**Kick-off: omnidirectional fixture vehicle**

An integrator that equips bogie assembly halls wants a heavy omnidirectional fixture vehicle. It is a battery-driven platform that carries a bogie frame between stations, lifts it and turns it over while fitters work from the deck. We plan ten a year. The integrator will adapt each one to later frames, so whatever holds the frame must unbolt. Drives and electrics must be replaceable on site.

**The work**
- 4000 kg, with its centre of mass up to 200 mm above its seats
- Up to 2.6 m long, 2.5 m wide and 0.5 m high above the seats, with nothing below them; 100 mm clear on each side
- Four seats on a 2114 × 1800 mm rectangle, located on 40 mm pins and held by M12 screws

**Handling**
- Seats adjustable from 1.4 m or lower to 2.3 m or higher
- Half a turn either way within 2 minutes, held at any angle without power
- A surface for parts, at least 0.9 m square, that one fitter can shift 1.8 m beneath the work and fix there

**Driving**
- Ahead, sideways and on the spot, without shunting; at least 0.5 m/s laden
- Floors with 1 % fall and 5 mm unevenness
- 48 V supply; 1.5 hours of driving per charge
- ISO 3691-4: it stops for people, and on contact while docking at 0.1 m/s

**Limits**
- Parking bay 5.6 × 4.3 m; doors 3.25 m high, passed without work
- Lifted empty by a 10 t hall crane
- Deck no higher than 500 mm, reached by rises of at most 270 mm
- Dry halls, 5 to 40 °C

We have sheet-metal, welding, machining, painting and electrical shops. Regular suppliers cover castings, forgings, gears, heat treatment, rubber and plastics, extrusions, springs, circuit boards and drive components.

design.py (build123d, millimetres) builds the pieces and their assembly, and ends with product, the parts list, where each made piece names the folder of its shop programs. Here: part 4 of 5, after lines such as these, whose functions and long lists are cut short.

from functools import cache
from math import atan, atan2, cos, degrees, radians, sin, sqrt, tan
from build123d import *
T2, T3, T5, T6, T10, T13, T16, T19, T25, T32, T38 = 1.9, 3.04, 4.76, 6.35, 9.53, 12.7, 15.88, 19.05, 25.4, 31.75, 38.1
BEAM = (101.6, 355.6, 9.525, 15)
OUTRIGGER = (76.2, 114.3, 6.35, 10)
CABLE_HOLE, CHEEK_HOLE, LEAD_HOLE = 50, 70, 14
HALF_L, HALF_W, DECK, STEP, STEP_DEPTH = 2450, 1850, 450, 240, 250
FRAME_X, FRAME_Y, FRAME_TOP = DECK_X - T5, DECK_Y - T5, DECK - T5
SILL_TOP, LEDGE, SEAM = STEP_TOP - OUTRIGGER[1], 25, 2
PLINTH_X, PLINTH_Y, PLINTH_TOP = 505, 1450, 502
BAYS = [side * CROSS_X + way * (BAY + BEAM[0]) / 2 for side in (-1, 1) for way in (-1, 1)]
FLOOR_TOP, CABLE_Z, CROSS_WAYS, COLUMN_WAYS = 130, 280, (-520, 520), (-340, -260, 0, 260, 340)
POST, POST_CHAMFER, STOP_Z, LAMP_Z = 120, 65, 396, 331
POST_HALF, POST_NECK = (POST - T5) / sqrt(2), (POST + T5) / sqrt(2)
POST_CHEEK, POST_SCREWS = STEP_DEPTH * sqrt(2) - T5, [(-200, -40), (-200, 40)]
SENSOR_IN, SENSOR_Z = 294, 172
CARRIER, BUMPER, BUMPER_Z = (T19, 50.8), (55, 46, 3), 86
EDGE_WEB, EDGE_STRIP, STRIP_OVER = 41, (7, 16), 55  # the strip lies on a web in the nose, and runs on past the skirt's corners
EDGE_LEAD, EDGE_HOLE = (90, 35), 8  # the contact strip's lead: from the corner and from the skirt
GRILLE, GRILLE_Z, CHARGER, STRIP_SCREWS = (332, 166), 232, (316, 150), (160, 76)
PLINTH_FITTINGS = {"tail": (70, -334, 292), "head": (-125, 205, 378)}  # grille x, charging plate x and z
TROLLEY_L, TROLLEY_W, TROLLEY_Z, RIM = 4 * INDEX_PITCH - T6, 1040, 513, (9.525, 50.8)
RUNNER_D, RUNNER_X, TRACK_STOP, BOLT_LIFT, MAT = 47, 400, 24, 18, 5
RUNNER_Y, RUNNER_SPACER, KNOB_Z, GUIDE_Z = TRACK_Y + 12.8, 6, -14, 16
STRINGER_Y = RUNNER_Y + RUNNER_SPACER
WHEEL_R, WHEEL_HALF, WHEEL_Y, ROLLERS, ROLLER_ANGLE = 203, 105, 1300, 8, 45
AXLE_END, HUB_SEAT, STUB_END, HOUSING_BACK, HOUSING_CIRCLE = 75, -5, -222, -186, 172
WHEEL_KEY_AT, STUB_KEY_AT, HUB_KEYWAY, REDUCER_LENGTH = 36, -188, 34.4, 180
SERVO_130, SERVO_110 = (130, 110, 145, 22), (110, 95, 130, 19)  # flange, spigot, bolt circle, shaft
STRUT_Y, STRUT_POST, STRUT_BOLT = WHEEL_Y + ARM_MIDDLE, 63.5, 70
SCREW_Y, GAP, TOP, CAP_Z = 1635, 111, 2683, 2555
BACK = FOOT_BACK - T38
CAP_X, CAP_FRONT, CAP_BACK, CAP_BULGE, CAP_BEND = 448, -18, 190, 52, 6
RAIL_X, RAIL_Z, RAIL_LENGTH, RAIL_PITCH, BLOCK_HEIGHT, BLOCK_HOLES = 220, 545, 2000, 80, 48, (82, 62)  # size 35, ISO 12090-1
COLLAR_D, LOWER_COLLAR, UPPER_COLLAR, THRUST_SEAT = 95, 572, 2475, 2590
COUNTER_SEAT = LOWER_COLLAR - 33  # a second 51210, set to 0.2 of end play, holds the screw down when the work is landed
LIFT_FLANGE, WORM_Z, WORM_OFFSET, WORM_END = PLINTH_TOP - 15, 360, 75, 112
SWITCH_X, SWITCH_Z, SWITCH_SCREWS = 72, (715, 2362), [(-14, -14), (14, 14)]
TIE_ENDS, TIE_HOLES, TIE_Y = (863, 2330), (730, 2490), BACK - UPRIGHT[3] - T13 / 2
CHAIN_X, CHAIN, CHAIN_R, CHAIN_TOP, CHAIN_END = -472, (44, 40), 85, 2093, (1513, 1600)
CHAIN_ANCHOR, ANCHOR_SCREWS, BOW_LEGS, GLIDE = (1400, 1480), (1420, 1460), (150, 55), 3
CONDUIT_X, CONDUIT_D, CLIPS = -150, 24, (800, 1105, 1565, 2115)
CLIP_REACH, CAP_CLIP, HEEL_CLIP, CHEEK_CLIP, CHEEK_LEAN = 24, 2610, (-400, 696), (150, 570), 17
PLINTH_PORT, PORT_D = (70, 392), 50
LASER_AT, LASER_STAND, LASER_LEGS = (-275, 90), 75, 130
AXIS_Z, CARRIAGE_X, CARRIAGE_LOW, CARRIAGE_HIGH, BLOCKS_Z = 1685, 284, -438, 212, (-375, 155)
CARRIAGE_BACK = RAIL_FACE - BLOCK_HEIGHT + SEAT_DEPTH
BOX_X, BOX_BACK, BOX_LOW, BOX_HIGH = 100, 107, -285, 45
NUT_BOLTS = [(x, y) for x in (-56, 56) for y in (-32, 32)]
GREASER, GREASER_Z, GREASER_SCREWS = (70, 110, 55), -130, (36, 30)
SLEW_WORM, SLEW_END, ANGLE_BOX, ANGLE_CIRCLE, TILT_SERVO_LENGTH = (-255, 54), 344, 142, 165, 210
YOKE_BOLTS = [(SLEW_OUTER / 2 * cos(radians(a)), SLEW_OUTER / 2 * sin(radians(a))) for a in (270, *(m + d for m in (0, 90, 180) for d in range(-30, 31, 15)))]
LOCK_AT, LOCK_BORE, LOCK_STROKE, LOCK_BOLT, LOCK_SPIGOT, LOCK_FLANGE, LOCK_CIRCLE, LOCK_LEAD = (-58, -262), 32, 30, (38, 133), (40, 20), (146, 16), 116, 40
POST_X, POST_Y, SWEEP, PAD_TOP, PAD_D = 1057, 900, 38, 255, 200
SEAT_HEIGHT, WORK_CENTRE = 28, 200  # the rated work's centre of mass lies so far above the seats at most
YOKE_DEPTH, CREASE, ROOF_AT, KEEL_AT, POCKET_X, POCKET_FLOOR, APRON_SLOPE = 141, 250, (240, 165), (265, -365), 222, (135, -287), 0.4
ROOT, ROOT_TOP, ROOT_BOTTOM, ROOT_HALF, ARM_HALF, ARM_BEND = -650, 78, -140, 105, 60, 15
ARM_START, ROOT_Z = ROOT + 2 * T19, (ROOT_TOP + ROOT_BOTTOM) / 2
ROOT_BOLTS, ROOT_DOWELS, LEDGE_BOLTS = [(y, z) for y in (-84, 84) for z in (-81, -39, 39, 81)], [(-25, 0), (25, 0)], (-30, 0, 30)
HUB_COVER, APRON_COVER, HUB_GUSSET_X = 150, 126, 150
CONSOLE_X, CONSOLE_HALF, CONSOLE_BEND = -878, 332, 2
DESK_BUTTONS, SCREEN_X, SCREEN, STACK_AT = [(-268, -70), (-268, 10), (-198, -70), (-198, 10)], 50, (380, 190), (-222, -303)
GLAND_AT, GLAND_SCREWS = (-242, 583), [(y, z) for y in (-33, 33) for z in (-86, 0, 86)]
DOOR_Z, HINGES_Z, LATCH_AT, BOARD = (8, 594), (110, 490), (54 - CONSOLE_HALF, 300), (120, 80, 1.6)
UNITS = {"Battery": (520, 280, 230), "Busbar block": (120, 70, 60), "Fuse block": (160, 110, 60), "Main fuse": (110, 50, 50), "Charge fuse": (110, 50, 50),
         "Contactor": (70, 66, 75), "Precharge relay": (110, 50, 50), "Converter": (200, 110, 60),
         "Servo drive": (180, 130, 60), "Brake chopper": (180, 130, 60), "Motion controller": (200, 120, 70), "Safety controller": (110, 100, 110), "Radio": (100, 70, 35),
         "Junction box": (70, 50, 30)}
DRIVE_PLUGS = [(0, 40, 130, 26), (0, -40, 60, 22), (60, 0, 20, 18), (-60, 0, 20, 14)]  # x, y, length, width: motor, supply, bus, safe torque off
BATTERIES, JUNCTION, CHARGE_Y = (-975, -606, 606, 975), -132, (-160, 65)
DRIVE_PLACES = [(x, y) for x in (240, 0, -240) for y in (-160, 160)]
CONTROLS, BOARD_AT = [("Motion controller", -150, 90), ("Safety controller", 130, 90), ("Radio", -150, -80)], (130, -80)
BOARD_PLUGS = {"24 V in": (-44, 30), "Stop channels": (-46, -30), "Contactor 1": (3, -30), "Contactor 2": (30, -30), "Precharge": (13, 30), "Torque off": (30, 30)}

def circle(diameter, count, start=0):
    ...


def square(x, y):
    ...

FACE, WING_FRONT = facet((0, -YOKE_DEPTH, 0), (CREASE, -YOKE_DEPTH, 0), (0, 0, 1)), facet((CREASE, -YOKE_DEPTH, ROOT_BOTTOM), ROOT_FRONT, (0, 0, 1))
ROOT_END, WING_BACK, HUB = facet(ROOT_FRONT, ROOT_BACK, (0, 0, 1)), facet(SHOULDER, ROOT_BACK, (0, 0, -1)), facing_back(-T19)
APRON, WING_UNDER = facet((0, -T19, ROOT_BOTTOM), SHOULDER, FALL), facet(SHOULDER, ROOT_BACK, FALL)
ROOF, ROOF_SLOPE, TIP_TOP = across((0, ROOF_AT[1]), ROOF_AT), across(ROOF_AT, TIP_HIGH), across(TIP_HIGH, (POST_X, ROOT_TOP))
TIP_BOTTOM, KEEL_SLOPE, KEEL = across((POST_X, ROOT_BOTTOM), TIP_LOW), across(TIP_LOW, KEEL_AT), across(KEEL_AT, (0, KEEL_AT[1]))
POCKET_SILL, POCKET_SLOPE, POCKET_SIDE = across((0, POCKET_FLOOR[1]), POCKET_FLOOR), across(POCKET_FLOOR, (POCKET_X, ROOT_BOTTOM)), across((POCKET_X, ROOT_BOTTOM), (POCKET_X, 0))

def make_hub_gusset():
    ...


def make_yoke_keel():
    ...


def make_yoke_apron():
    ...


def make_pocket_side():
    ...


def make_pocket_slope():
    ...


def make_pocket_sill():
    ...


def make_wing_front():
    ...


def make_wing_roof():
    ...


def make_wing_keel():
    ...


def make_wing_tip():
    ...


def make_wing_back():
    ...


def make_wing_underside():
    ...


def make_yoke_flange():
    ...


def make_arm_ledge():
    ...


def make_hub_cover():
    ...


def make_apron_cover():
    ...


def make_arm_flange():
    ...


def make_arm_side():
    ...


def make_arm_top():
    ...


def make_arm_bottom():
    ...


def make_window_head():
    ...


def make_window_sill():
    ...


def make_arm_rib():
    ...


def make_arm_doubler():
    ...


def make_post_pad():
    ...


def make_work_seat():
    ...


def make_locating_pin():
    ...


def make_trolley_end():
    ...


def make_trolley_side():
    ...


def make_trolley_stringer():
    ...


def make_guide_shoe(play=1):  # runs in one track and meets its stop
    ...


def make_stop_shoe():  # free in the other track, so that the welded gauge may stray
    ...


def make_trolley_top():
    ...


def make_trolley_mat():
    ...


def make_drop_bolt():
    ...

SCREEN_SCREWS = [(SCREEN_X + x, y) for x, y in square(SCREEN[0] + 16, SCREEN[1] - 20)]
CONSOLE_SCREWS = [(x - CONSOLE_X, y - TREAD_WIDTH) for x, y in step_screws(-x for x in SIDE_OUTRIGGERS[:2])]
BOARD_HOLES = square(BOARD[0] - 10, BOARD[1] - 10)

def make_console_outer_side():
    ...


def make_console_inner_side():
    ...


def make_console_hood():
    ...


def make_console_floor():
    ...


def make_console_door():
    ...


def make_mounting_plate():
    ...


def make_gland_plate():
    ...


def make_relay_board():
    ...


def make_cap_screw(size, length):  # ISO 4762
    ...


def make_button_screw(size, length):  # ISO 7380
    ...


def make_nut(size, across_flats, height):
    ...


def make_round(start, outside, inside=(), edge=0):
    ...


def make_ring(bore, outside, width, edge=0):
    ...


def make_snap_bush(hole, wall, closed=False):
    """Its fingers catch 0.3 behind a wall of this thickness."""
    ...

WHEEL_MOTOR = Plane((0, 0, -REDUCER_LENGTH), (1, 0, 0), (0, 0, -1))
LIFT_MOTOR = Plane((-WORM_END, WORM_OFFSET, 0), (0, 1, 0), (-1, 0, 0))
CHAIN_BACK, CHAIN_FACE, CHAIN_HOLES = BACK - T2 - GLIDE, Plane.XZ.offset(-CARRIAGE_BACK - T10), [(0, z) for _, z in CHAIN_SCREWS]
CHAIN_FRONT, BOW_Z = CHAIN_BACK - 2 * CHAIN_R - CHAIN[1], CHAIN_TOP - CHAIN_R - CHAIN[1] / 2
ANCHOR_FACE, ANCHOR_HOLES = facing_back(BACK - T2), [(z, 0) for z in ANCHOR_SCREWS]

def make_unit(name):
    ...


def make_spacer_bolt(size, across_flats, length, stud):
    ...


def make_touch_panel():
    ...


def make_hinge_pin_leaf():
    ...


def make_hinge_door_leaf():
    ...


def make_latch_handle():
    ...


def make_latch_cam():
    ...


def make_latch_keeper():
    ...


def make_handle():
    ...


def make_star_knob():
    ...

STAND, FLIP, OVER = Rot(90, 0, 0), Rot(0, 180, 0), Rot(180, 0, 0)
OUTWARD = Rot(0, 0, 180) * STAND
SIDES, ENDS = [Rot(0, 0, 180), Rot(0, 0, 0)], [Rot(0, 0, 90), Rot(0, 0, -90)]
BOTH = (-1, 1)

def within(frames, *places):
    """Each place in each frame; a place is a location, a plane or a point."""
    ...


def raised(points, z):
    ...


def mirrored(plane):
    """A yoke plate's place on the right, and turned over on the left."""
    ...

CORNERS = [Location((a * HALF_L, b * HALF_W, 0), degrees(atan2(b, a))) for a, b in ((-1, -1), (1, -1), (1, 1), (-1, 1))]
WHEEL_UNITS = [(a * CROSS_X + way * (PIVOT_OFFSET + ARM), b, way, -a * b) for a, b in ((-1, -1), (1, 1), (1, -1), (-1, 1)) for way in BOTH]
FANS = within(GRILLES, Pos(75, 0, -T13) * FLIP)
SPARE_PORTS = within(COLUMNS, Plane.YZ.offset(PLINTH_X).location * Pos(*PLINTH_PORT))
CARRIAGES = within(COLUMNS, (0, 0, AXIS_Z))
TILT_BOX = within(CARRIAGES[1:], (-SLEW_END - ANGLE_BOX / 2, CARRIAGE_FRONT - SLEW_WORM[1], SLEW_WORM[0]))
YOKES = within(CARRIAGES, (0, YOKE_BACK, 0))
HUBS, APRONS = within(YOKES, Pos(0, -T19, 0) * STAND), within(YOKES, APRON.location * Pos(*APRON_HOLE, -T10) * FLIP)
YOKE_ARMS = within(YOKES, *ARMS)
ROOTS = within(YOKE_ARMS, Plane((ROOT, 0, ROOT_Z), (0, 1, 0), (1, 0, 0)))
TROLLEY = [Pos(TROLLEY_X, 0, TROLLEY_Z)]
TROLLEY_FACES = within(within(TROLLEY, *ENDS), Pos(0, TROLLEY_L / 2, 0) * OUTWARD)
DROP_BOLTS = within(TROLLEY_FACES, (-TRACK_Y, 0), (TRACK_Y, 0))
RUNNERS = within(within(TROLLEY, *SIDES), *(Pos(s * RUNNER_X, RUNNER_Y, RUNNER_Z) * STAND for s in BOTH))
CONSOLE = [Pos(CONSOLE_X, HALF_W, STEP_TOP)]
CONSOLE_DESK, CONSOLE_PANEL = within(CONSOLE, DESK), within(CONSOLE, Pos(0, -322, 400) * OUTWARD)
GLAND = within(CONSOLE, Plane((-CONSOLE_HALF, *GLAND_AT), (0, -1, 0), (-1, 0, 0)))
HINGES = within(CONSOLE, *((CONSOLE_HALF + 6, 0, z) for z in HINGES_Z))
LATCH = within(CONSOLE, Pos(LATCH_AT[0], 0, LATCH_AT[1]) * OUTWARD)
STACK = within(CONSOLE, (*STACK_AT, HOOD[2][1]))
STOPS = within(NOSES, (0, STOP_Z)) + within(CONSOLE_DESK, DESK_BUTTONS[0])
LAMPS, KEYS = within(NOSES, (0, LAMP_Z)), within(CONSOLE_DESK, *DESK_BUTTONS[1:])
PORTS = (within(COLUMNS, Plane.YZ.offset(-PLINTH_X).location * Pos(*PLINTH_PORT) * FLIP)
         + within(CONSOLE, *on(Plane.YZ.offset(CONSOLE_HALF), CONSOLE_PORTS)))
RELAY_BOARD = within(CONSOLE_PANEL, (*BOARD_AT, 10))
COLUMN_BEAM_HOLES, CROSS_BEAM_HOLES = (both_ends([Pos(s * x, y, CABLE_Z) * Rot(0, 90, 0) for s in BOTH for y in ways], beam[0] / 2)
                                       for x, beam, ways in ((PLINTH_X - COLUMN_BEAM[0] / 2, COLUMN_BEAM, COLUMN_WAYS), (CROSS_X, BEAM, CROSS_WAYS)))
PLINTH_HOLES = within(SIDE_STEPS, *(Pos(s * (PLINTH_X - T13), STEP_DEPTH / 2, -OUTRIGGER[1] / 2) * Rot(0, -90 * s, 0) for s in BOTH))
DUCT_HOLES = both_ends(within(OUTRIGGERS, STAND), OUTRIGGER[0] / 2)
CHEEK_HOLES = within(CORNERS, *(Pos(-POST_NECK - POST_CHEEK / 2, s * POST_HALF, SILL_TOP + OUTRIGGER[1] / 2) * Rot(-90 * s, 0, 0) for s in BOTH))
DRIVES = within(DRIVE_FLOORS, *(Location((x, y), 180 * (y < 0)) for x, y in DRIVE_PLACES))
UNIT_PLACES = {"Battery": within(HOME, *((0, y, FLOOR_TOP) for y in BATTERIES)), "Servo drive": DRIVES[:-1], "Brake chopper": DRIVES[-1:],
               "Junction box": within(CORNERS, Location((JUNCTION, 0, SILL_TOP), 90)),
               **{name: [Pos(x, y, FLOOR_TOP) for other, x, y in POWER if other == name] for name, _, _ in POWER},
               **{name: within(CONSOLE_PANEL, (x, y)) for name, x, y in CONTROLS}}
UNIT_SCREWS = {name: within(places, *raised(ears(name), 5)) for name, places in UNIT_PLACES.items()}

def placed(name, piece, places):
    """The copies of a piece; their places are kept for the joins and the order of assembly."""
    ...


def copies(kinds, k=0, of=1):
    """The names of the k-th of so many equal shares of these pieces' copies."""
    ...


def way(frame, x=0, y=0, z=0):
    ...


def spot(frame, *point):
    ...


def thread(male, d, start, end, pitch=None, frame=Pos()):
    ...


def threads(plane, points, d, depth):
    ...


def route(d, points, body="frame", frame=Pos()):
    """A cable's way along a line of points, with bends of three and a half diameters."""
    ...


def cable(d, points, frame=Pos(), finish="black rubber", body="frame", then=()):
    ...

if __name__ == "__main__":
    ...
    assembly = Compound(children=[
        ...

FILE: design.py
        *placed("Hub gusset", make_hub_gusset(), within(YOKES, *((s * HUB_GUSSET_X, -T19, ROOF_AT[1]) for s in BOTH))),  # Hub gusset
        *placed("Yoke keel", make_yoke_keel(), within(YOKES, KEEL)),  # Yoke keel
        *placed("Pocket sill", make_pocket_sill(), within(YOKES, POCKET_SILL)),  # Pocket sill
        *placed("Yoke apron", make_yoke_apron(), within(YOKES, APRON)),  # Yoke apron
        *placed("Pocket side", make_pocket_side(), within(YOKES, *mirrored(POCKET_SIDE))),  # Pocket side
        *placed("Pocket slope", make_pocket_slope(), within(YOKES, *mirrored(POCKET_SLOPE))),  # Pocket slope
        *placed("Wing front", make_wing_front(), within(YOKES, *mirrored(WING_FRONT))),  # Wing front
        *placed("Wing roof", make_wing_roof(), within(YOKES, *mirrored(ROOF_SLOPE))),  # Wing roof
        *placed("Wing keel", make_wing_keel(), within(YOKES, *mirrored(KEEL_SLOPE))),  # Wing keel
        *placed("Wing back", make_wing_back(), within(YOKES, *mirrored(WING_BACK))),  # Wing back
        *placed("Wing underside", make_wing_underside(), within(YOKES, *mirrored(WING_UNDER))),  # Wing underside
        *placed("Wing tip", make_wing_tip(), within(YOKES, *mirrored(TIP_TOP), *mirrored(TIP_TOP.offset(ROOT_BOTTOM + T10 - ROOT_TOP)))),  # Wing tip
        *placed("Yoke flange", make_yoke_flange(), ROOTS),  # Yoke flange
        *placed("Arm ledge", make_arm_ledge(), within(YOKE_ARMS, (ARM_START - T19 / 2, 0, ROOT_BOTTOM - T13))),  # Arm ledge
        *placed("Yoke bolt", make_cap_screw(16, 45), within(HUBS, *YOKE_BOLTS)),  # Yoke bolt
        *placed("Hub cover", make_hub_cover(), HUBS),  # Hub cover
        *placed("Apron cover", make_apron_cover(), APRONS),  # Apron cover
        *placed("Hub cover screw", make_button_screw(5, 12), within(HUBS, *raised(circle(HUB_COVER - 16, 4, 45), T3))),  # Hub cover screw
        *placed("Apron cover screw", make_button_screw(5, 12), within(APRONS, *raised(circle(APRON_COVER - 16, 4, 45), T3))),  # Apron cover screw
        *placed("Arm flange", make_arm_flange(), within(ROOTS, (0, 0, T19))),  # Arm flange
        *placed("Arm side", make_arm_side(), within(YOKE_ARMS, *((0, s * (ARM_HALF - T10 / 2)) for s in BOTH))),  # Arm side
        *placed("Arm top", make_arm_top(), YOKE_ARMS),  # Arm top
        *placed("Arm bottom", make_arm_bottom(), YOKE_ARMS),  # Arm bottom
        *placed("Window head", make_window_head(), YOKE_ARMS),  # Window head
        *placed("Window sill", make_window_sill(), YOKE_ARMS),  # Window sill
        *placed("Arm rib", make_arm_rib(), within(YOKE_ARMS, Pos(ARM_START, -ARM_HALF, ROOT_Z) * OVER, (ARM_START, ARM_HALF, ROOT_Z))),  # Arm rib
        *placed("Arm doubler", make_arm_doubler(), within(YOKE_ARMS, *((0, s * (ARM_HALF + T5 / 2)) for s in BOTH))),  # Arm doubler
        *placed("Post pad", make_post_pad(), within(YOKE_ARMS, (0, 0, PAD_TOP - T25))),  # Post pad
        *placed("Arm dowel", make_round(0, [(12, 36)], edge=1), within(ROOTS, *raised(ROOT_DOWELS, 1))),  # Arm dowel
        *placed("Arm bolt", make_cap_screw(16, 35), within(ROOTS, *raised(ROOT_BOLTS, 2 * T19))),  # Arm bolt
        *placed("Ledge bolt", make_cap_screw(10, 30), within(YOKE_ARMS, *(Pos(ARM_START - T19 / 2, y, ROOT_BOTTOM - T13) * FLIP for y in LEDGE_BOLTS))),  # Ledge bolt
        *placed("Work seat", make_work_seat(), within(YOKE_ARMS, (0, 0, PAD_TOP))),  # Work seat
        *placed("Locating pin", make_locating_pin(), within(YOKE_ARMS, (0, 0, PAD_TOP + SEAT_HEIGHT))),  # Locating pin
        *placed("Trolley top", make_trolley_top(), within(TROLLEY, (0, 0, RIM[1] / 2))),  # Trolley top
        *placed("Trolley end", make_trolley_end(), within(within(TROLLEY, *ENDS), (0, (TROLLEY_L - RIM[0]) / 2))),  # Trolley end
        *placed("Trolley side", make_trolley_side(), within(TROLLEY, *((0, s * (TROLLEY_W - RIM[0]) / 2) for s in (-1, 0, 1)))),  # Trolley side
        *placed("Trolley stringer", make_trolley_stringer(), within(TROLLEY, *((0, s * (STRINGER_Y + T19 / 2)) for s in BOTH))),  # Trolley stringer
        *placed("Guide shoe", make_guide_shoe(), within(DROP_BOLTS[::3], (0, 0, -T10))),  # Guide shoe
        *placed("Stop shoe", make_stop_shoe(), within(DROP_BOLTS[1:3], (0, 0, -T10))),  # Stop shoe
        *placed("Trolley mat", make_trolley_mat(), within(TROLLEY, (0, 0, RIM[1] / 2 + T5))),  # Trolley mat
        *placed("Runner stud", make_round(-40.5, [(20, -19.5), (19.99, 0), (27, 4), (24, 21.6), (27, 25.6)]), RUNNERS),  # Runner stud
        *placed("Runner spacer", make_ring(20.2, 28, RUNNER_SPACER), within(RUNNERS, FLIP)),  # Runner spacer
        *placed("Runner nut", make_nut(20, 30, 10), within(RUNNERS, Pos(0, 0, -RUNNER_SPACER - T19) * FLIP)),  # Runner nut
        *placed("Runner", make_round(0.8, [(RUNNER_D, 24.8)], [(27.1, 4.05), (24.05, 21.55), (27.1, 24.8)]), RUNNERS),  # Runner
        *placed("Drop bolt", make_drop_bolt(), DROP_BOLTS),  # Drop bolt
        *placed("Guide pin", make_round(0, [(6, 16)], edge=0.5), within(DROP_BOLTS, (0, GUIDE_Z, -9))),  # Guide pin
        *placed("Star knob", make_star_knob(), within(DROP_BOLTS, (0, KNOB_Z, T6))),  # Star knob
        *placed("Handle", make_handle(), TROLLEY_FACES),  # Handle
        *placed("Handle screw", make_cap_screw(5, 20), within(TROLLEY_FACES, *(Pos(s * 100, 0, -RIM[0]) * FLIP for s in BOTH))),  # Handle screw
        *placed("Console floor", make_console_floor(), CONSOLE),  # Console floor
        *placed("Console hood", make_console_hood(), CONSOLE),  # Console hood
        *placed("Console outer side", make_console_outer_side(), within(CONSOLE, Plane.YZ.offset(-CONSOLE_HALF))),  # Console outer side
        *placed("Console inner side", make_console_inner_side(), within(CONSOLE, Plane.YZ.offset(CONSOLE_HALF - T2))),  # Console inner side
        *placed("Mounting plate", make_mounting_plate(), within(CONSOLE_PANEL, (0, 0, -T6))),  # Mounting plate
        *placed("Latch keeper", make_latch_keeper(), within(CONSOLE, Pos(T2 + 11 - CONSOLE_HALF, -19.95, LATCH_AT[1]) * OUTWARD)),  # Latch keeper
        *placed("Console door", make_console_door(), within(CONSOLE, STAND)),  # Console door
        *placed("Console screw", make_cap_screw(5, 10), within(CONSOLE, *raised(CONSOLE_SCREWS, T2))),  # Console screw
        *placed("Cable bush", make_snap_bush(PORT_D, T13), PORTS[:2]),  # Cable bush
        *placed("Console bush", make_round(-T2 - 3, [(PORT_D + 3, -T2), (PORT_D, 0), (PORT_D + 6, 3)], [(PORT_D - 4, 3)], 0.5), PORTS[2:]),  # Console bush
        *placed("Blanking plug", make_snap_bush(PORT_D, T13, closed=True), SPARE_PORTS[:1]),  # Blanking plug
        *placed("Beam bush", make_snap_bush(CABLE_HOLE, T13), PLINTH_HOLES + COLUMN_BEAM_HOLES),  # Beam bush
        *placed("Cross bush", make_snap_bush(CABLE_HOLE, BEAM[2]), CROSS_BEAM_HOLES),  # Cross bush
        *placed("Duct bush", make_snap_bush(CABLE_HOLE, OUTRIGGER[2]), DUCT_HOLES),  # Duct bush
        *placed("Cheek bush", make_snap_bush(CHEEK_HOLE, T5), CHEEK_HOLES),  # Cheek bush
        *placed("Hinge pin leaf", make_hinge_pin_leaf(), HINGES),  # Hinge pin leaf
        *placed("Hinge door leaf", make_hinge_door_leaf(), HINGES),  # Hinge door leaf
        *placed("Latch body", make_round(-19.9, [(22, 0), (28, 3.9)], [(12.1, 3.9)]), LATCH),  # Latch body
        *placed("Latch handle", make_latch_handle(), LATCH),  # Latch handle
        *placed("Latch cam", make_latch_cam(), LATCH),  # Latch cam
        *placed("Cam screw", make_button_screw(5, 10), within(LATCH, Pos(0, 0, -23) * FLIP)),  # Cam screw
        *placed("Latch nut", make_nut(22, 27, 5), within(LATCH, Pos(0, 0, -T3) * FLIP)),  # Latch nut
        *placed("Gland plate", make_gland_plate(), GLAND),  # Gland plate
        *placed("Touch panel", make_touch_panel(), within(CONSOLE_DESK, (SCREEN_X, 0))),  # Touch panel
        *placed("Panel screw", make_button_screw(4, 10), within(GLAND, *raised(GLAND_SCREWS, T2)) + within(CONSOLE_DESK, *raised(SCREEN_SCREWS, 3))),  # Panel screw
        *placed("Panel nut", make_nut(4, 7, 3.2), within(within(GLAND, *GLAND_SCREWS) + within(CONSOLE_DESK, *SCREEN_SCREWS), Pos(0, 0, -T2) * FLIP)),  # Panel nut
        *placed("Push button", make_round(-45, [(20, -18), (22, 0), (30, 8), (23, 12)]), KEYS),  # Push button
        *placed("Stack light", make_round(-16, [(22, 0), (40, 8), (20, 210), (45, 258)]), STACK),  # Stack light
        *placed("Green tier", make_round(0, [(45, 42)]), within(STACK, (0, 0, 258))),  # Green tier
        *placed("Amber tier", make_round(0, [(45, 42)]), within(STACK, (0, 0, 300))),  # Amber tier
        *placed("Red tier", make_round(0, [(45, 42)]), within(STACK, (0, 0, 342))),  # Red tier
        *placed("Desk nut", make_nut(22, 27, 5), within(STOPS[4:] + KEYS + STACK, Pos(0, 0, -T2) * FLIP)),  # Desk nut
        *placed("Motion controller", make_unit("Motion controller"), UNIT_PLACES["Motion controller"]),  # Motion controller
        *placed("Safety controller", make_unit("Safety controller"), UNIT_PLACES["Safety controller"]),  # Safety controller
        *placed("Radio", make_unit("Radio"), UNIT_PLACES["Radio"]),  # Radio
        *placed("Control screw", make_cap_screw(5, 12), [at for name, _, _ in CONTROLS for at in UNIT_SCREWS[name]]),  # Control screw
        *placed("Relay board", make_relay_board(), RELAY_BOARD),  # Relay board
        *placed("Board spacer", make_spacer_bolt(3, 5.5, 10, 6), within(RELAY_BOARD, *raised(BOARD_HOLES, -10))),  # Board spacer
        *placed("Board screw", make_cap_screw(3, 6), within(RELAY_BOARD, *raised(BOARD_HOLES, BOARD[2]))),  # Board screw
    ])

    ORANGE, GREY, BLACK, TREAD_LOOK = "#e8501a paint", "#c9cbc6 paint", "black paint", "aluminium"
    S235, S355, AL5052, SHEET = "mild steel S235", "structural steel S355", "aluminium 5052-H32", "steel DC01"
    TAPER = "tapered roller bearing 32013, 65 x 100 x 23"
    WHEEL_GEAR = "planetary reducer 142, 100:1, 900 N m, hollow output 55"
    WHEEL_DRIVE = "servo motor 130, 48 V 1000 W, with brake and encoder"
    GUIDE = "profile rail guide 35 x 2000 with two flanged blocks and wipers"
    LEAD = "lead screw Tr70 x 10 with bronze load nut and safety nut"
    RADIAL = "needle roller bearing NA4910-2RS, 50 x 72 x 23"
    THRUST = "thrust ball bearing 51210, 50 x 78 x 22"
    LIFT_GEAR = "worm reducer 75, 40:1, hollow shaft 35"
    LIFT_DRIVE = "servo motor 130, 48 V 2000 W, with brake and absolute encoder"
    SLEW = "heavy slewing ring worm reducer 14 inch, hourglass worm, module 7, 63:1, 20000 N m, peak 24000, self-locking, sealed"
    IDLER = "four-point slewing bearing 456 x 255 x 73, sealed"
    TILT_GEAR = "right-angle planetary reducer 142, 160:1, 900 N m, splined output 40"
    TILT_DRIVE = "servo motor 110, 48 V 1900 W, with brake and absolute encoder"
    LOCK_DRIVE = "inline linear actuator 36, stroke 30, 300 N, 24 V 15 W, self-locking, with driver and two end switches"
    CABLE_CHAIN = "energy chain 44 x 40, R85, 1160 long, with glide strip and two end brackets with strain relief"
    HOIST = "swivel hoist ring M24, 4 t"
    STOP = "emergency stop button 22 mm, 40 mm head, 2 NC"
    SONAR = "ultrasonic range sensor 24 V 1 W"
    SCANNER = "safety laser scanner 24 V 6 W"
    NAVIGATOR = "navigation laser scanner 24 V 20 W"
    CHARGE = "charging contact plate 48 V 150 A"
    STACK_LIGHT = "stack light 24 V 5 W, three tiers"
    RUNNER = "track roller KR47"
    DOOR_HINGE = "weld-on hinge 60"
    DOOR_LATCH = "quarter-turn cam latch with detent"
    COLUMN_NAMES = ("tail", "head")

    def made(folder, material, finish, **words):
        return {"folder": folder, "material": material, "finish": finish, **words}

    def bought(name, finish, grams, material="steel", **words):
        return {"bought": name, "finish": finish, "material": material, "grams": grams, **words}

    # Rails. 48 V: four 51.2 V 135 A h packs in parallel, each with its own protection, through the battery busbar, a 250 A fuse, the lockable
    #   main switch on the head plinth and two 400 A contactors in series (70 mm2) to a fuse for each drive; 210 A with all wheels at rated power.
    #   The precharge relay bridges the second contactor by 10 ohms (6 A at most), and that one closes once the drives' links are charged.
    #   24 V: 20 A converter, between the main switch and the contactors.
    # Each of the eight wheel servos (1 kW, 26 A, 4 mm2), two lift servos (2 kW, 50 A, 10 mm2) and the tilt servo (1.9 kW, 47 A, 10 mm2 in single
    #   chain cores) has its own 60 A drive (150 A peak), whose cable also carries the brake and the encoder. The chopper takes what they give back.
    # The console takes 24 V and the bus. Its motion controller works the drives over the green bus cable, and the fans, green lamps, stack light and
    #   navigation laser. Its safety controller reads the four lift switches and, through a junction box in each corner, stop buttons,
    #   bumper strips, scanners and range sensors. On the relay board each of its two channels has a force-guided relay, which feeds one contactor and,
    #   by the yellow cable, one safe-torque-off input of every drive; either cuts the drives and lets every brake fall in.
    #   The relays' and contactors' mirror contacts are read back before each start.
    # The tail's lock (24 V, 0.6 A) and its end switches hang on the tilt drive's outputs and inputs. It is drawn only with work bolted to both yokes.
    # Each charging plate has a contactor of its own, which closes only while that plate is docked; they reach the main switch through a 125 A fuse.
    # The cables are tied to floors and beams every 300 mm; ties and cable lugs are left out
    WHEEL_CABLE, AXIS_CABLE = 16, 21
    DRIVE_TOP, LANE, HIGH, DUCT = FLOOR_TOP + UNITS["Servo drive"][2], -320, 345, SILL_TOP + OUTRIGGER[1] / 2
    INNER_DRIVE, MOTOR_PLUG, DUCT_Y, PORT_Y = -BAYS[2] + 240, WHEEL_Y + HOUSING_BACK - REDUCER_LENGTH - 200, FRAME_Y + STEP_DEPTH / 2, SCREW_Y + PLINTH_PORT[0]
    CHAIN_Y, CONDUIT_Y, PORT_Z = SCREW_Y + CHAIN_BACK - CHAIN[1] / 2, SCREW_Y + BACK + CONDUIT_D / 2 + 0.5, PLINTH_PORT[1]
    CAP_CONDUIT, SWITCH_Y = SCREW_Y + CAP_BACK + CONDUIT_D / 2 + 0.5, SCREW_Y + TIE_Y - 22
    OVER_CAP = [(CONDUIT_X, CONDUIT_Y, HEEL_CLIP[1]), (CONDUIT_X, CONDUIT_Y, CLIPS[-1] + 120), (CONDUIT_X, CAP_CONDUIT, CAP_Z - 100)]
    GAP_X = CONSOLE_X + CONSOLE_HALF + 17  # the conduit hugs the console, clear of the carriage at its lowest
    CONSOLE_EXIT = [(GAP_X - 70, 1547, 880), (GAP_X - 44, 1547, 880), (GAP_X, 1547, 880), (GAP_X, 1558, 832), (GAP_X, 1585, 715), (GAP_X, 1680, 660), (GAP_X, CONDUIT_Y - 60, 681)]
    MOTION, SAFETY = (spot(UNIT_PLACES[name][0], 0, 0, UNITS[name][2]) for name in ("Motion controller", "Safety controller"))
    LEG_Y, TILT_X, TILT_Y = CHAIN_Y - 2 * CHAIN_R, -SLEW_END - ANGLE_BOX - 14, TILT_BOX[0].position.Y
    LOCK_Y, LOCK_Z = SCREW_Y + CARRIAGE_BACK + 8, AXIS_Z + LOCK_AT[1]
    PLUG_AT = {name: spot(RELAY_BOARD[0], x + 3, y, BOARD[2] + 12) for name, (x, y) in BOARD_PLUGS.items()}

    def chain_way(c):
        """From the anchor over the bow to the carriage: as long at every height."""
        bow, lift = f"{COLUMN_NAMES[c]} chain", f"{COLUMN_NAMES[c]} lift"
        points = [("frame", CHAIN_Y, CHAIN_ANCHOR[1], 0, 1), (bow, CHAIN_Y, BOW_Z - BOW_LEGS[0], 0, 1), (bow, CHAIN_Y, BOW_Z, 0, 1), (bow, CHAIN_Y - CHAIN_R, BOW_Z + CHAIN_R, -1, 0),
                  (bow, LEG_Y, BOW_Z, 0, -1), (bow, LEG_Y, BOW_Z - BOW_LEGS[1], 0, -1), (lift, LEG_Y, CHAIN_END[1], 0, -1)]
        return [[body, spot(SIDES[c], CHAIN_X, y, z), way(SIDES[c], 0, dy, dz)] for body, y, z, dy, dz in points]

    def to_bay(plug, x, z):
        """From a plug in the console through the head plinth, and along the batteries."""
        return [plug, (plug[0], PORT_Y, plug[2]), (plug[0], PORT_Y, PORT_Z), (-430, PORT_Y, PORT_Z), (-430, 1555, PORT_Z), (x, 1555, PORT_Z), (x, 1555, z), (x, 420, z)]

    # The straight legs of the energy chains, and the lift nuts' grease hoses
    CABLES = [{"d": CHAIN[1], "finish": "black plastic", "through": chain_way(c)[k:k + 2]} for c in (0, 1) for k in (0, 5)]
    CABLES += [cable(4, [(0, 80, GREASER_Z + GREASER[1] / 2), (0, 80, 12), (0, 55, 12)], at, body=f"{end} lift") for at, end in zip(CARRIAGES, COLUMN_NAMES)]

    for k, (x, b, toe, _) in enumerate(WHEEL_UNITS, 1):
        drive = x if toe * x < 0 else toe * (BAYS[2] + 240)
        turns = [(x, b * 520, CABLE_Z), (drive, b * 520, CABLE_Z)] if drive != x else []
        CABLES.append(cable(WHEEL_CABLE, [(x, b * MOTOR_PLUG, CABLE_Z), *turns, (drive, b * 200, CABLE_Z), (drive, b * 200, DRIVE_TOP)], finish="orange rubber"))
        CABLES[-1]["through"][0][0] = f"swing {k}"
    for pole, colour in ((-1, "black rubber"), (1, "red rubber")):
        for k, y in enumerate(BATTERIES):
            x, end = -270 + 40 * (k in (1, 2)) + 8 * pole, 160 + (18 if y > 0 else -18)
            face = y - 140 * (1 if y > 0 else -1)
            lane = [(x, face, CABLE_Z)] if k in (1, 2) else [(-260, y, 225 + 8 * pole), (-305, y, 225 + 8 * pole), (-305, y / 2.4, 225 + 8 * pole), (x, end + y / 10, CABLE_Z)]
            CABLES.append(cable(11, [*lane, (x, end, CABLE_Z), (x, end, DRIVE_TOP)], finish=colour))
        for side, (_, x, z), contactor in zip(SIDES, PLINTH_FITTINGS.values(), CHARGE_Y):
            end = spot(side, -222, contactor, 205) if pole > 0 else spot(side, -292, 160 + way(side, y=8)[1], DRIVE_TOP)
            CABLES.append(cable(11, [(x + 6 * pole, HALF_W, z), (x + 6 * pole, HALF_W - 58, z), (x + 6 * pole, HALF_W - 58, 175), (300 + 8 * pole, 1560, 175), (300 + 8 * pole, 1560, CABLE_Z),
                                     (300 + 8 * pole, 420, CABLE_Z), (end[0], end[1] + 60, HIGH), (*end[:2], HIGH), end], side, colour))
    for d, a, b in ((16, (-195, 160, 190), (-95, 160, 180)), (16, (108, 160, 205), (212, 160, 205)), (16, (248, 160, 205), (248, -160, 190)),
                    *((11, (-258, y, 205), (-275, -60 + 8 * s, 180)) for s, y in zip(BOTH, CHARGE_Y)), (11, (-205, -60, 180), (64, 142, 205)),
                    (6, (125, 80, 180), (212, 142, 205)), (6, (195, 80, 180), (236, 142, 205)), (6, (78, 142, 205), (-82, -130, 190))):
        CABLES.append(cable(d, [a, (*a[:2], 250), (*b[:2], 250), b], finish="red rubber"))
    for s, stud in zip(BOTH, ((72, 160, 205), (-25, 160, 180))):
        x, y = 308 - 10 * s, PORT_Y + 20 * s
        CABLES.append(cable(16, [stud, (*stud[:2], 335), (x, 300 + 30 * s, 335), (x, 1480, 335), (x, y, PORT_Z), (PLINTH_X - T13 - 70, y, PORT_Z)], finish="red rubber"))
    for d, a, b in ((16, (-190, 185, 190), (190, -140, 190)), (6, (-185, 135, 190), (-98, -130, 190))):
        CABLES.append(cable(d, [a, (*a[:2], 310), (*b[:2], 310), b]))
    for side in SIDES:
        for k, (x, y) in enumerate(DRIVE_PLACES):
            dy, dz = circle(28, 6)[k]
            start = spot(side, 172 + 18 * k, -160 + way(side, x=22)[0], DRIVE_TOP)
            CABLES.append(cable(13, [start, (*start[:2], CABLE_Z + dz), (start[0], dy, CABLE_Z + dz), (BAYS[2] + x, dy, CABLE_Z + dz), (BAYS[2] + x, y * 0.75, CABLE_Z + dz), (BAYS[2] + x, y * 0.75, DRIVE_TOP)], side))
        CABLES.append(cable(AXIS_CABLE, [(INNER_DRIVE - 50, 200, DRIVE_TOP), (INNER_DRIVE - 50, 200, 260), (INNER_DRIVE + 30, 260, 272), (LANE + 25, 260, 272), (LANE, 460, 262), (LANE, 1500, 262), (LANE, 1580, 190),
                                         (LANE, SCREW_Y + WORM_OFFSET, 190), (LANE, SCREW_Y + WORM_OFFSET, WORM_Z - 87)], side, "orange rubber"))
        CABLES += [cable(12, [(SWITCH_X, SWITCH_Y, SWITCH_Z[1] + 20), (SWITCH_X, SWITCH_Y, TIE_HOLES[1] - 40), (0, SWITCH_Y - 20, TIE_HOLES[1]), (0, CAP_CONDUIT + 30, TIE_HOLES[1] - 40),
                              (CONDUIT_X + 50, CAP_CONDUIT + 20, TIE_HOLES[1] - 40), (CONDUIT_X, CAP_CONDUIT, CAP_Z - 25)], side),
                   cable(12, [(SWITCH_X - 20, SWITCH_Y, SWITCH_Z[0]), (0, SWITCH_Y, TIE_HOLES[0]), (0, CAP_CONDUIT + 10, TIE_HOLES[0] - 10), (CONDUIT_X / 2, CAP_CONDUIT + 10, 685), (CONDUIT_X - 15, CONDUIT_Y, 720)], side)]
    for k, corner in enumerate(CORNERS):
        top, nose = SILL_TOP + UNITS["Junction box"][2], -POST_CHAMFER / sqrt(2)
        CABLES += [cable(5, [(JUNCTION + x, 0, top), (JUNCTION + x, 0, z), (nose - back, 0, z)], corner) for x, z, back in ((-14, STOP_Z, 50), (10, LAMP_Z, 40))]
        for s in BOTH:
            run = [(-(along + inward) / sqrt(2), s * (along - inward) / sqrt(2), SENSOR_Z) for along, inward in ((200, 171), (SENSOR_IN, 77), (SENSOR_IN, 25))]
            CABLES.append(cable(5, [(JUNCTION - 25, s * 26, top - 12), *run], corner))
        run = [(-(EDGE_LEAD[0] + inward) / sqrt(2), (EDGE_LEAD[0] - inward) / sqrt(2), z) for inward, z in ((-LEDGE - EDGE_WEB, BUMPER_Z), (EDGE_LEAD[1], BUMPER_Z), (EDGE_LEAD[1], top + 30))]
        CABLES.append(cable(4, [*run, (JUNCTION, 24, top + 30), (JUNCTION, 24, top)], corner))
        if k % 2 == 0:
            CABLES.append(cable(6, [(JUNCTION + 25, 0, SILL_TOP + 11), (-30, 0, SILL_TOP + 11)], corner))
    for a, near, far in ((1, CORNERS[2], CORNERS[1]), (-1, CORNERS[3], CORNERS[0])):
        def leg(corner, s):
            return [spot(corner, JUNCTION - 25, s * 10, SILL_TOP + 18), spot(corner, -POST_NECK - POST_CHEEK / 2 + 50, s * (POST_HALF - 52), DUCT)]
        CABLES += [cable(10, [(SAFETY[0] + 10 * a, SAFETY[1], SAFETY[2] - 30), (SAFETY[0] + 10 * a, PORT_Y, SAFETY[2] - 30), (SAFETY[0] + 10 * a, PORT_Y, PORT_Z + 8 * a), (-455, PORT_Y, PORT_Z + 8 * a),
                              (-455, DUCT_Y, DUCT), *leg(near, a)[::-1]]), cable(10, [*leg(near, -a), *leg(far, a)[::-1]])]
    for fan, a, corner in zip(FANS, BOTH, CORNERS[::2]):
        plug = spot(fan, 0, -58.5, 25)
        CABLES.append(cable(5, [plug, (plug[0], a * DUCT_Y, DUCT - 10), *((x, y, z - 10) for x, y, z in leg(corner, 1)[::-1])]))
    for k, (start, end) in enumerate([(spot(STOPS[4], 0, 0, -50), SAFETY), *((spot(key, 0, 0, -45), SAFETY) for key in KEYS), (spot(STACK[0], 0, 0, -16), MOTION),
                                      (spot(CONSOLE_DESK[0], SCREEN_X, 0, -60), MOTION), (spot(UNIT_PLACES["Radio"][0], 0, 0, UNITS["Radio"][2]), MOTION)]):
        x, z = end[0] + 14 * (k % 4) - 21, end[2] + 30
        drop = min(start[2] - 30, z + 50) if start[2] > z else start[2]
        CABLES.append(cable(5, list(dict.fromkeys([tuple(start), (*start[:2], drop), (x, PORT_Y - 20, drop), (x, PORT_Y - 20, z), (x, end[1], z)]))))
    BUS = [spot(at, 60, 0, UNITS["Servo drive"][2]) for at in DRIVES]
    for half, side in zip((BUS[:6], BUS[6:]), BOTH):
        chain = [half[k] for k in (4, 2, 0, 1, 3, 5)]
        CABLES += [cable(6, [a, (*a[:2], 232), (*b[:2], 232), b], finish="green rubber") for a, b in zip(chain, chain[1:])]
        CABLES.append(cable(6, [(side * 20, -160, DRIVE_TOP), (side * 20, -160, CABLE_Z), (side * 20, 0, CABLE_Z), (chain[0][0], 0, CABLE_Z), (*chain[0][:2], CABLE_Z), chain[0]]))
    COILS = [spot(at, 0, 22, UNITS[name][2]) for name in ("Contactor", "Precharge relay") for at in UNIT_PLACES[name]]
    for k, (coil, plug) in enumerate(zip(COILS, [PLUG_AT["Contactor 1"], PLUG_AT["Contactor 2"], *([MOTION[0] + x, *MOTION[1:]] for x in (60, 72)), PLUG_AT["Precharge"]])):
        CABLES.append(cable(5, [*to_bay(plug, -312 + 6 * k, 325), (coil[0], 300, 320), (*coil[:2], 320), coil]))
    TORQUE_OFF = [spot(DRIVES[k], *DRIVE_PLUGS[3][:2], UNITS["Servo drive"][2]) for k in (4, 2, 0, 1, 3, 5, 10, 8, 6, 7, 9)]
    CABLES.append(cable(5, [*to_bay(PLUG_AT["Torque off"], -320, 325), (-320, 352, 270), (TORQUE_OFF[0][0], 352, 270), (*TORQUE_OFF[0][:2], 270), TORQUE_OFF[0]], finish="yellow rubber"))
    for a, b in zip(TORQUE_OFF, TORQUE_OFF[1:]):
        crossing = [(a[0], -350, CABLE_Z), (b[0], -350, CABLE_Z)] if a[0] * b[0] < 0 else []
        CABLES.append(cable(5, [a, (*a[:2], 220), *crossing, (*b[:2], 220), b], finish="yellow rubber"))
    CABLES += [
        cable(AXIS_CABLE, [(INNER_DRIVE - 30, -200, DRIVE_TOP), (INNER_DRIVE - 30, -200, HIGH), (INNER_DRIVE - 30, 160, HIGH), (INNER_DRIVE - 30, 338, 288), (-295, 338, 288), (-295, 1540, 288), (-295, 1560, PORT_Z),
                           (-430, 1560, PORT_Z), (-430, PORT_Y - 10, PORT_Z), (-640, PORT_Y - 10, PORT_Z), (-700, 1660, 760), (-700, 1570, 880), (GAP_X - 44, 1570, 880), (GAP_X, 1570, 880),
                           (GAP_X, 1581, 832), (GAP_X, 1605, 730), (GAP_X, 1720, 660), (CHAIN_X, CHAIN_Y, 660), (CHAIN_X, CHAIN_Y, 760)],
              then=[*chain_way(1), *route(AXIS_CABLE, [(CHAIN_X, LEG_Y, CHAIN_END[0]), (CHAIN_X - 20, LEG_Y, 1400), (TILT_X - 4, TILT_Y, 1400), (TILT_X, TILT_Y, 1620), (TILT_X + 14, TILT_Y, 1760)], "head lift")]),
        cable(6, [(INNER_DRIVE + 40, -200, DRIVE_TOP), (INNER_DRIVE + 40, -200, 294), (INNER_DRIVE + 40, -260, 294), (292, -260, 294), (292, -1540, 300), (292, -1540, PORT_Z), (440, -1540, PORT_Z), (440, -PORT_Y, PORT_Z), (535, -PORT_Y, PORT_Z),
                  (530, -CHAIN_Y, 665), (-CHAIN_X, -CHAIN_Y, 665), (-CHAIN_X, -CHAIN_Y, 760)],
              then=[*chain_way(0), *route(6, [(CHAIN_X, LEG_Y, CHAIN_END[0]), (CHAIN_X, LEG_Y, LOCK_Z), (-400, LOCK_Y, LOCK_Z), (-BOX_X - 5.5, LOCK_Y, LOCK_Z),
                                              (-BOX_X - 5.5, SCREW_Y + LOCK_LEAD, LOCK_Z), (LOCK_AT[0] - 18, SCREW_Y + LOCK_LEAD, LOCK_Z)], "tail lift", SIDES[0])]),
        cable(12, [(40, -130, DRIVE_TOP), (40, -130, 325), (40, 400, 325), (-282, 400, 300), (-282, 1570, 300), (-282, 1570, 440), (-420, 1570, 440), (-420, PORT_Y + 7, PORT_Z),
                   (MOTION[0], PORT_Y + 7, PORT_Z), (MOTION[0], PORT_Y + 7, MOTION[2]), MOTION]),
        cable(10, [*leg(CORNERS[3], -1), (-440, DUCT_Y, DUCT), (-440, PORT_Y, PORT_Z), (-PLINTH_X, PORT_Y, PORT_Z)], SIDES[0]),
        cable(10, [(SAFETY[0], SAFETY[1], SAFETY[2] + 40), (SAFETY[0], PORT_Y, SAFETY[2] + 40), (-680, 1547, 885), CONSOLE_EXIT[0]]),
        cable(CONDUIT_D, [(-PLINTH_X, PORT_Y, PORT_Z), (-555, PORT_Y, PORT_Z), (-PLINTH_X - 12.5, 1752, 462), (-PLINTH_X - 12.5, CONDUIT_Y, HEEL_CLIP[1]), *OVER_CAP, (CONDUIT_X, CAP_CONDUIT, TOP - 10)], SIDES[0]),
        cable(CONDUIT_D, [*CONSOLE_EXIT, (GAP_X, CONDUIT_Y, HEEL_CLIP[1]), (GAP_X + 60, CONDUIT_Y, HEEL_CLIP[1]), *OVER_CAP, (CONDUIT_X, CAP_CONDUIT, TOP + 120),
                          (LASER_AT[0] + 52, SCREW_Y + LASER_AT[1], TOP + 130)]),
        *(cable(6, [(x, SAFETY[1], SAFETY[2] - 40), (x, PORT_Y, SAFETY[2] - 40), (x, PORT_Y, z), (x, y, z)]) for x, y, z in (PLUG_AT["24 V in"], PLUG_AT["Stop channels"])),
        cable(6, [(MOTION[0] + 30, *MOTION[1:]), (MOTION[0] + 30, PORT_Y, MOTION[2]), (MOTION[0] + 30, PORT_Y, PORT_Z), (-430, PORT_Y, PORT_Z), (-430, 1525, PORT_Z), (-272, 1525, PORT_Z), (-272, 1525, 270),
                  (-272, 340, 270), (BUS[5][0], 340, 270), (*BUS[5][:2], 270), BUS[5]], finish="green rubber"),
        cable(6, [BUS[4], (*BUS[4][:2], 245), (BUS[4][0], -340, CABLE_Z), (BUS[10][0], -340, CABLE_Z), (*BUS[10][:2], 245), BUS[10]], finish="green rubber"),
        cable(8, [(SAFETY[0] + 30, *SAFETY[1:]), (SAFETY[0] + 30, PORT_Y, SAFETY[2]), (MOTION[0] - 60, PORT_Y, MOTION[2]), (MOTION[0] - 60, *MOTION[1:])])]
    BUMPERS = list(zip(copies("Side bumper, End bumper"), copies("Side contact strip, End contact strip")))

    product = {
        "name": "Omnidirectional fixture vehicle with two lifting columns",
        "yearly": 10,
        "pieces": {
            "Column beam": made("column_beam", S355, ORANGE),
            "Cross beam": made("cross_beam", S355, ORANGE),
            "End beam": made("end_beam", S355, ORANGE),
            "Left side beam": made("left_side_beam", S355, ORANGE),
            "Right side beam": made("right_side_beam", S355, ORANGE),
            "Track beam": made("track_beam", S355, ORANGE),
            "Middle track beam": made("middle_track_beam", S355, ORANGE),
            "Joist": made("joist", S355, ORANGE),
            "Middle joist": made("middle_joist", S355, ORANGE),
            "Outrigger": made("outrigger", S355, ORANGE),
            "Battery floor": made("battery_floor", S235, ORANGE),
            "Power floor": made("power_floor", S235, ORANGE),
            "Drive floor": made("drive_floor", S235, ORANGE),
            "Plinth inner wall": made("plinth_inner_wall", S355, ORANGE),
            "Plinth tie": made("plinth_tie", S355, ORANGE),
            "Plinth side wall": made("plinth_side_wall", S355, ORANGE),
            "Tail plinth wall": made("tail_plinth_wall", S355, ORANGE),
            "Head plinth wall": made("head_plinth_wall", S355, ORANGE),
            "Plinth top": made("plinth_top", S355, ORANGE),
            "Side sill": made("side_sill", S235, ORANGE),
            "End sill": made("end_sill", S235, ORANGE),
            "Inner skirt": made("inner_skirt", S235, ORANGE),
            "Middle skirt": made("middle_skirt", S235, ORANGE),
            "Outer skirt": made("outer_skirt", S235, ORANGE),
            "End skirt": made("end_skirt", S235, ORANGE),
            "Name skirt": made("name_skirt", S235, ORANGE),
            "Corner nose": made("corner_nose", S235, ORANGE),
            "Scanner nose": made("scanner_nose", S235, ORANGE),
            "Corner cheek": made("corner_cheek", S235, ORANGE),
            "Corner bridge": made("corner_bridge", S235, ORANGE),
            "Scanner shelf": made("scanner_shelf", S235, ORANGE),
            "Ring pad": made("ring_pad", S355, ORANGE),
            "Track": made("track", S235, ORANGE),
            "Track stop": made("track_stop", S235, ORANGE),
            "Panel ledge": made("panel_ledge", S235, ORANGE),
            "Seam bar": made("seam_bar", S235, ORANGE),
            "Pivot lug": made("pivot_lug", S355, ORANGE),
            "Clamp lug": made("clamp_lug", S355, ORANGE),
            "Upper spring seat": made("upper_spring_seat", S355, ORANGE),
            "Spring post": made("spring_post", S355, ORANGE),
            "Side panel": made("side_panel", AL5052, TREAD_LOOK),
            "Battery panel": made("battery_panel", AL5052, TREAD_LOOK),
            "Track panel": made("track_panel", AL5052, TREAD_LOOK),
            "Power panel": made("power_panel", AL5052, TREAD_LOOK),
            "Short panel": made("short_panel", AL5052, TREAD_LOOK),
            "Deck edge": made("deck_edge", AL5052, TREAD_LOOK),
            "Corner cap": made("corner_cap", AL5052, TREAD_LOOK),
            "Long ramp": bought("self-adhesive rubber ramp 16 x 8 x 1585", "black rubber", 149, "rubber EPDM"),
            "Battery ramp": bought("self-adhesive rubber ramp 16 x 8 x 1010", "black rubber", 95, "rubber EPDM"),
            "Power ramp": bought("self-adhesive rubber ramp 16 x 8 x 1505", "black rubber", 142, "rubber EPDM"),
            "Short ramp": bought("self-adhesive rubber ramp 16 x 8 x 493", "black rubber", 46, "rubber EPDM"),
            "End ramp": bought("self-adhesive rubber ramp 16 x 8 x 41", "black rubber", 4, "rubber EPDM"),
            "Left tread": made("left_tread", AL5052, TREAD_LOOK),
            "Right tread": made("right_tread", AL5052, TREAD_LOOK),
            "Console tread": made("console_tread", AL5052, TREAD_LOOK),
            "End tread": made("end_tread", AL5052, TREAD_LOOK),
            "Left riser": made("left_riser", AL5052, TREAD_LOOK),
            "Right riser": made("right_riser", AL5052, TREAD_LOOK),
            "End riser": made("end_riser", AL5052, TREAD_LOOK),
            "Deck screw": {"bought": "ISO10642 M5x12", "finish": "zinc steel"},
            "Tread screw": {"bought": "ISO10642 M5x12", "finish": "zinc steel"},
            "Riser screw": {"bought": "ISO10642 M5x12", "finish": "zinc steel"},
            "Side carrier": made("side_carrier", "aluminium 6063-T6", "aluminium"),
            "End carrier": made("end_carrier", "aluminium 6063-T6", "aluminium"),
            "Carrier screw": {"bought": "ISO7380 M5x20", "finish": "zinc steel"},
            "Side bumper": made("side_bumper", "rubber EPDM", "black rubber"),
            "Side contact strip": bought("safety edge switching strip 16 x 7 x 5010, 24 V, 8k2 end resistor", "black rubber", 590, "rubber EPDM"),
            "End bumper": made("end_bumper", "rubber EPDM", "black rubber"),
            "End contact strip": bought("safety edge switching strip 16 x 7 x 3810, 24 V, 8k2 end resistor", "black rubber", 450, "rubber EPDM"),
            "Hoist swivel": bought(HOIST, ORANGE, 1300, threads=[thread(True, 24, 0, -26)]),
            "Hoist ring": bought(HOIST, "#b01c24 paint", 900),
            "Stop button": bought(STOP, "yellow plastic", 50, "PA6", threads=[thread(True, 22, 0, -18, 1)]),
            "Stop mushroom": bought(STOP, "red plastic", 10, "PA6"),
            "Green lamp": bought("LED signal lamp 22 mm, 24 V 1 W", "#5cf09a plastic", 30, "PC", threads=[thread(True, 22, 0, -18, 1)]),
            "Corner nut": bought("panel nut M22 x 1", "black plastic", 4, "PA6", threads=[thread(False, 22, 0, 5, 1)]),
            "Range sensor": bought(SONAR, "black plastic", 80, "PA6", threads=[thread(True, 20, 0, -25, 1.5)]),
            "Sensor nut": bought("locknut M20 x 1.5", "nickel", 9, "brass", threads=[thread(False, 20, 0, 6, 1.5)]),
            "Sensor face": bought(SONAR, "aluminium", 10, "aluminium"),
            "Safety scanner": bought(SCANNER, "#e6c619 plastic", 600, "aluminium"),
            "Scanner head": bought(SCANNER, "black plastic", 200, "PC"),
            "Scanner screw": {"bought": "ISO4762 M5x12"},
            "Scanner guard": made("scanner_guard", SHEET, BLACK),
            "Guard screw": {"bought": "ISO7380 M5x8", "finish": "zinc steel"},
            "Grille": made("grille", SHEET, BLACK),
            "Grille screw": {"bought": "ISO7380 M5x10", "finish": "zinc steel"},
            "Fan": bought("fan 120 x 25, 24 V 5 W", "black plastic", 160, "PBT-GF30"),
            "Fan screw": {"bought": "ISO4762 M4x35"},
            "Charging plate": bought(CHARGE, "#1c7a4a plastic", 1400, "PA6-GF30", threads=threads(Plane.XY.offset(24), square(*STRIP_SCREWS), 5, 14)),
            "Charging strip": bought("copper contact bar 240 x 36 for the charging plate", "copper", 300, "copper"),
            "Strip screw": {"bought": "ISO10642 M5x16", "finish": "zinc steel"},
            "Charger screw": {"bought": "ISO4762 M8x25", "finish": "zinc steel"},
            "Reflector": bought("self-adhesive docking reflector 84 x 76", "#aab2bc plastic", 3, "acrylic"),
            "Battery": bought("LiFePO4 battery pack 51.2 V 135 Ah with BMS protection, 125 A fuse, thermistors and isolator", "#2f7d4b paint", 58000),
            "Servo drive": bought("servo drive 48 V 60 A with safe torque off and brake output", "black paint", 1500, "aluminium"),
            "Brake chopper": bought("brake chopper with resistor 48 V 300 W", "aluminium", 1600, "aluminium"),
            "Busbar block": bought("two-pole busbar block 400 A with cover", "dark grey plastic", 600, "PA6"),
            "Fuse block": bought("two-pole fuse block, 12 x 60 A 58 V, with cover", "dark grey plastic", 900, "PA6"),
            "Main fuse": bought("fuse 250 A 80 V in its holder", "black plastic", 250, "PA6"),
            "Charge fuse": bought("fuse 125 A 80 V in its holder", "black plastic", 250, "PA6"),
            "Contactor": bought("contactor 400 A with mirror contact, coil 24 V 4 W", "black plastic", 650, "PA6"),
            "Precharge relay": bought("precharge relay 20 A with 10 ohm 100 W resistor and fuse, coil 24 V 1 W", "aluminium", 350, "aluminium"),
            "Main switch": bought("battery isolator switch 400 A 80 V, lockable", "red plastic", 600, "PA6", threads=[thread(True, PORT_D, T13, 24, 1.5)]),
            "Main switch nut": bought("locknut M50 x 1.5", "black plastic", 15, "PA6", threads=[thread(False, PORT_D, 0, 8, 1.5)]),
            "Converter": bought("DC converter 48 V to 24 V 480 W, fused", "aluminium", 1300, "aluminium"),
            "Junction box": bought("sensor junction box, 24 V, with keyed M12 sockets", "yellow plastic", 140, "PA6"),
            "Junction screw": {"bought": "ISO4762 M5x12"},
            "Battery screw": {"bought": "ISO4762 M10x16"},
            "Unit screw": {"bought": "ISO4762 M5x12"},
            "Swing cheek": made("swing_cheek", S355, BLACK),
            "Swing web": made("swing_web", S355, BLACK),
            "Pivot tube": made("pivot_tube", S355, BLACK),
            "Lower spring seat": made("lower_spring_seat", S355, BLACK),
            "Pivot bush": made("pivot_bush", "phosphor bronze", "bronze"),
            "Pivot pin": made("pivot_pin", "hardened shaft steel", "steel"),
            "Pivot washer": bought("large washer ISO 7093 M12", "zinc steel", 22),
            "Pivot screw": {"bought": "ISO4762 M12x25"},
            "Grease nipple": bought("grease nipple DIN 71412 A M8 x 1", "zinc steel", 4, threads=[thread(True, 8, 0, -5.5, 1)]),
            "Wheel spring": made("wheel_spring", "spring steel", "blue paint"),
            "Strut bolt": bought("shoulder screw ISO 7379 16 x 70, M12", "blackened steel", 160, threads=[thread(True, 12, -STRUT_BOLT, -STRUT_BOLT - 18)]),
            "Axle housing": made("axle_housing", S355, "blackened steel"),
            "Taper cup": bought(TAPER, "steel", 220),
            "Taper cone": bought(TAPER, "steel", 400),
            "Axle seal": bought("radial shaft seal 75 x 100 x 10", "black rubber", 50, "rubber NBR"),
            "Wheel axle": made("wheel_axle", "alloy steel 42CrMo4", "steel"),
            "Axle locknut": bought("self-locking bearing nut KMK12, M60 x 2", "steel", 190, threads=[thread(False, 60, 0, 12, 2)]),
            "Wheel key": bought("parallel key DIN 6885 A 18 x 11 x 63", "steel", 92),
            "Stub key": bought("parallel key DIN 6885 A 16 x 10 x 63", "steel", 75),
            "Wheel reducer": bought(WHEEL_GEAR, "dark grey paint", 15000, threads=threads(WHEEL_MOTOR, circle(SERVO_130[2], 4, 45), 8, 14)),
            "Wheel reducer output": bought(WHEEL_GEAR, "steel", 2600),
            "Wheel reducer input": bought(WHEEL_GEAR, "steel", 900),
            "Wheel servo": bought(WHEEL_DRIVE, BLACK, 6000, "aluminium"),
            "Wheel rotor": bought(WHEEL_DRIVE, "steel", 2500),
            "Housing screw": {"bought": "ISO4762 M12x45"},
            "Wheel servo screw": {"bought": "ISO4762 M8x25"},
            "Wheel drum": made("wheel_drum", "steel C45", "blackened steel"),
            "Left wheel plate": made("left_wheel_plate", "aluminium 7075-T6", "aluminium"),
            "Right wheel plate": made("right_wheel_plate", "aluminium 7075-T6", "aluminium"),
            "Drum screw": {"bought": "ISO4762 M10x40"},
            "Roller core": made("roller_core", S355, "steel"),
            "Roller tread": made("roller_tread", "rubber", "black rubber"),  # hot-cured NDI polyurethane rubber of 92 Shore A
            "Needle bearing": bought("drawn cup needle bearing HK2530-2RS, 25 x 32 x 30, sealed and greased for life", "steel", 54),
            "Roller thrust washer": bought("PTFE-faced thrust washer 26 x 44 x 1.5", "steel", 11),
            "Roller axle": made("roller_axle", "steel C45", "steel"),
            "Roller washer": bought("large washer ISO 7093 M10", "zinc steel", 12),
            "Roller screw": {"bought": "ISO4762 M10x20", "finish": "zinc steel"},
            "Hub washer": made("hub_washer", S355, "zinc steel"),
            "Hub bolt": {"bought": "ISO4762 M16x40"},
            "Foot plate": made("foot_plate", S355, ORANGE),
            "Foot heel": made("foot_heel", S355, ORANGE),
            "Foot cheek": made("foot_cheek", S355, ORANGE),
            "Foot gusset": made("foot_gusset", S355, ORANGE),
            "Upright": made("upright", S355, ORANGE),
            "Chain upright": made("chain_upright", S355, ORANGE),
            "Rail pad": made("rail_pad", S355, ORANGE),
            "Lower tie": made("lower_tie", S355, ORANGE),
            "Upper tie": made("upper_tie", S355, ORANGE),
            "Cap floor": made("cap_floor", S355, ORANGE),
            "Cap front": made("cap_front", S235, ORANGE),
            "Cap back": made("cap_back", S235, ORANGE),
            "Cap top": made("cap_top", S355, ORANGE),
            "Foot dowel": {"bought": "ISO2338 16x50"},
            "Heel bolt": {"bought": "ISO4762 M20x170", "finish": "zinc steel"},
            "Toe bolt": {"bought": "ISO4017 M20x60"},
            "Guide rail": bought(GUIDE, "steel", 12600),
            "Guide block": bought(GUIDE, "steel", 1560, threads=threads(Plane.XZ.offset(BLOCK_HEIGHT), square(*BLOCK_HOLES), 10, 18)),
            "Rail screw": {"bought": "ISO4762 M8x35"},
            "Lead screw": bought(LEAD, "steel", 55000, threads=[thread(True, 50, THRUST_SEAT + 52, THRUST_SEAT + 20, 1.5), thread(True, 50, COUNTER_SEAT - 47, COUNTER_SEAT - 20, 1.5)]),
            "Lift nut": bought(LEAD, "bronze", 6500, "bronze", threads=threads(Plane.XY, NUT_BOLTS, 12, 25)),
            "Nut screw": {"bought": "ISO4762 M12x40"},
            "Upper housing": made("upper_housing", "steel C45", "#b39a5a zinc steel"),
            "Lower housing": made("lower_housing", "steel C45", "#b39a5a zinc steel"),
            "Screw bearing inner": bought(RADIAL, "steel", 110),
            "Screw bearing outer": bought(RADIAL, "steel", 150),
            "Thrust seat": bought(THRUST, "steel", 190),
            "Thrust washer": bought(THRUST, "steel", 190),
            "Screw locknut": bought("precision locknut KMT10, M50 x 1.5", "blackened steel", 450, threads=[thread(False, 50, 0, 25, 1.5)]),
            "Bearing lid": made("bearing_lid", S235, ORANGE),
            "Lid screw": {"bought": "ISO4762 M10x16", "finish": "zinc steel"},
            "Eye bolt": bought("eye bolt M12, grade 8, 1 t", "zinc steel", 180, threads=[thread(True, 12, 0, -20)]),
            "Screw key": bought("parallel key DIN 6885 A 10 x 8 x 70", "steel", 43),
            "Lift reducer": bought(LIFT_GEAR, "blue paint", 6000, "aluminium", threads=threads(LIFT_MOTOR, circle(SERVO_130[2], 4, 45), 8, 14)),
            "Lift worm wheel": bought(LIFT_GEAR, "bronze", 2400, "bronze"),
            "Lift worm": bought(LIFT_GEAR, "steel", 1200),
            "Lift servo": bought(LIFT_DRIVE, BLACK, 8000, "aluminium"),
            "Lift rotor": bought(LIFT_DRIVE, "steel", 3300),
            "Lift reducer screw": {"bought": "ISO4762 M12x45"},
            "Lift servo screw": {"bought": "ISO4762 M8x25"},
            "Lift switch": bought("inductive proximity sensor 40 x 40, range 20, 24 V", "yellow plastic", 90, "PBT-GF30"),
            "Switch screw": {"bought": "ISO4762 M4x30"},
            "Chain channel": made("chain_channel", SHEET, BLACK),
            "Channel tab": made("channel_tab", S235, BLACK),
            "Tab screw": {"bought": "ISO7380 M5x12", "finish": "zinc steel"},
            "Energy chain": bought(CABLE_CHAIN, "black plastic", 1100, "PA6-GF30"),
            "Chain end": bought(CABLE_CHAIN, "black plastic", 150, "PA6-GF30", threads=threads(CHAIN_FACE, CHAIN_HOLES, 5, 13)),
            "Chain anchor": bought(CABLE_CHAIN, "black plastic", 200, "PA6-GF30", threads=threads(ANCHOR_FACE, ANCHOR_HOLES, 5, GLIDE + 4)),
            "Anchor screw": {"bought": "ISO7380 M5x8", "finish": "blackened steel"},
            "Chain screw": {"bought": "ISO4762 M5x20", "finish": "zinc steel"},
            "Conduit clip": bought("conduit clip 25", "zinc steel", 12),
            "Clip screw": {"bought": "ISO7380 M5x10", "finish": "zinc steel"},
            "Laser leg": bought("spacer bolt M5 x 75", "zinc steel", 50, threads=[thread(True, 5, 0, -10), thread(False, 5, LASER_STAND, LASER_STAND - 12)]),
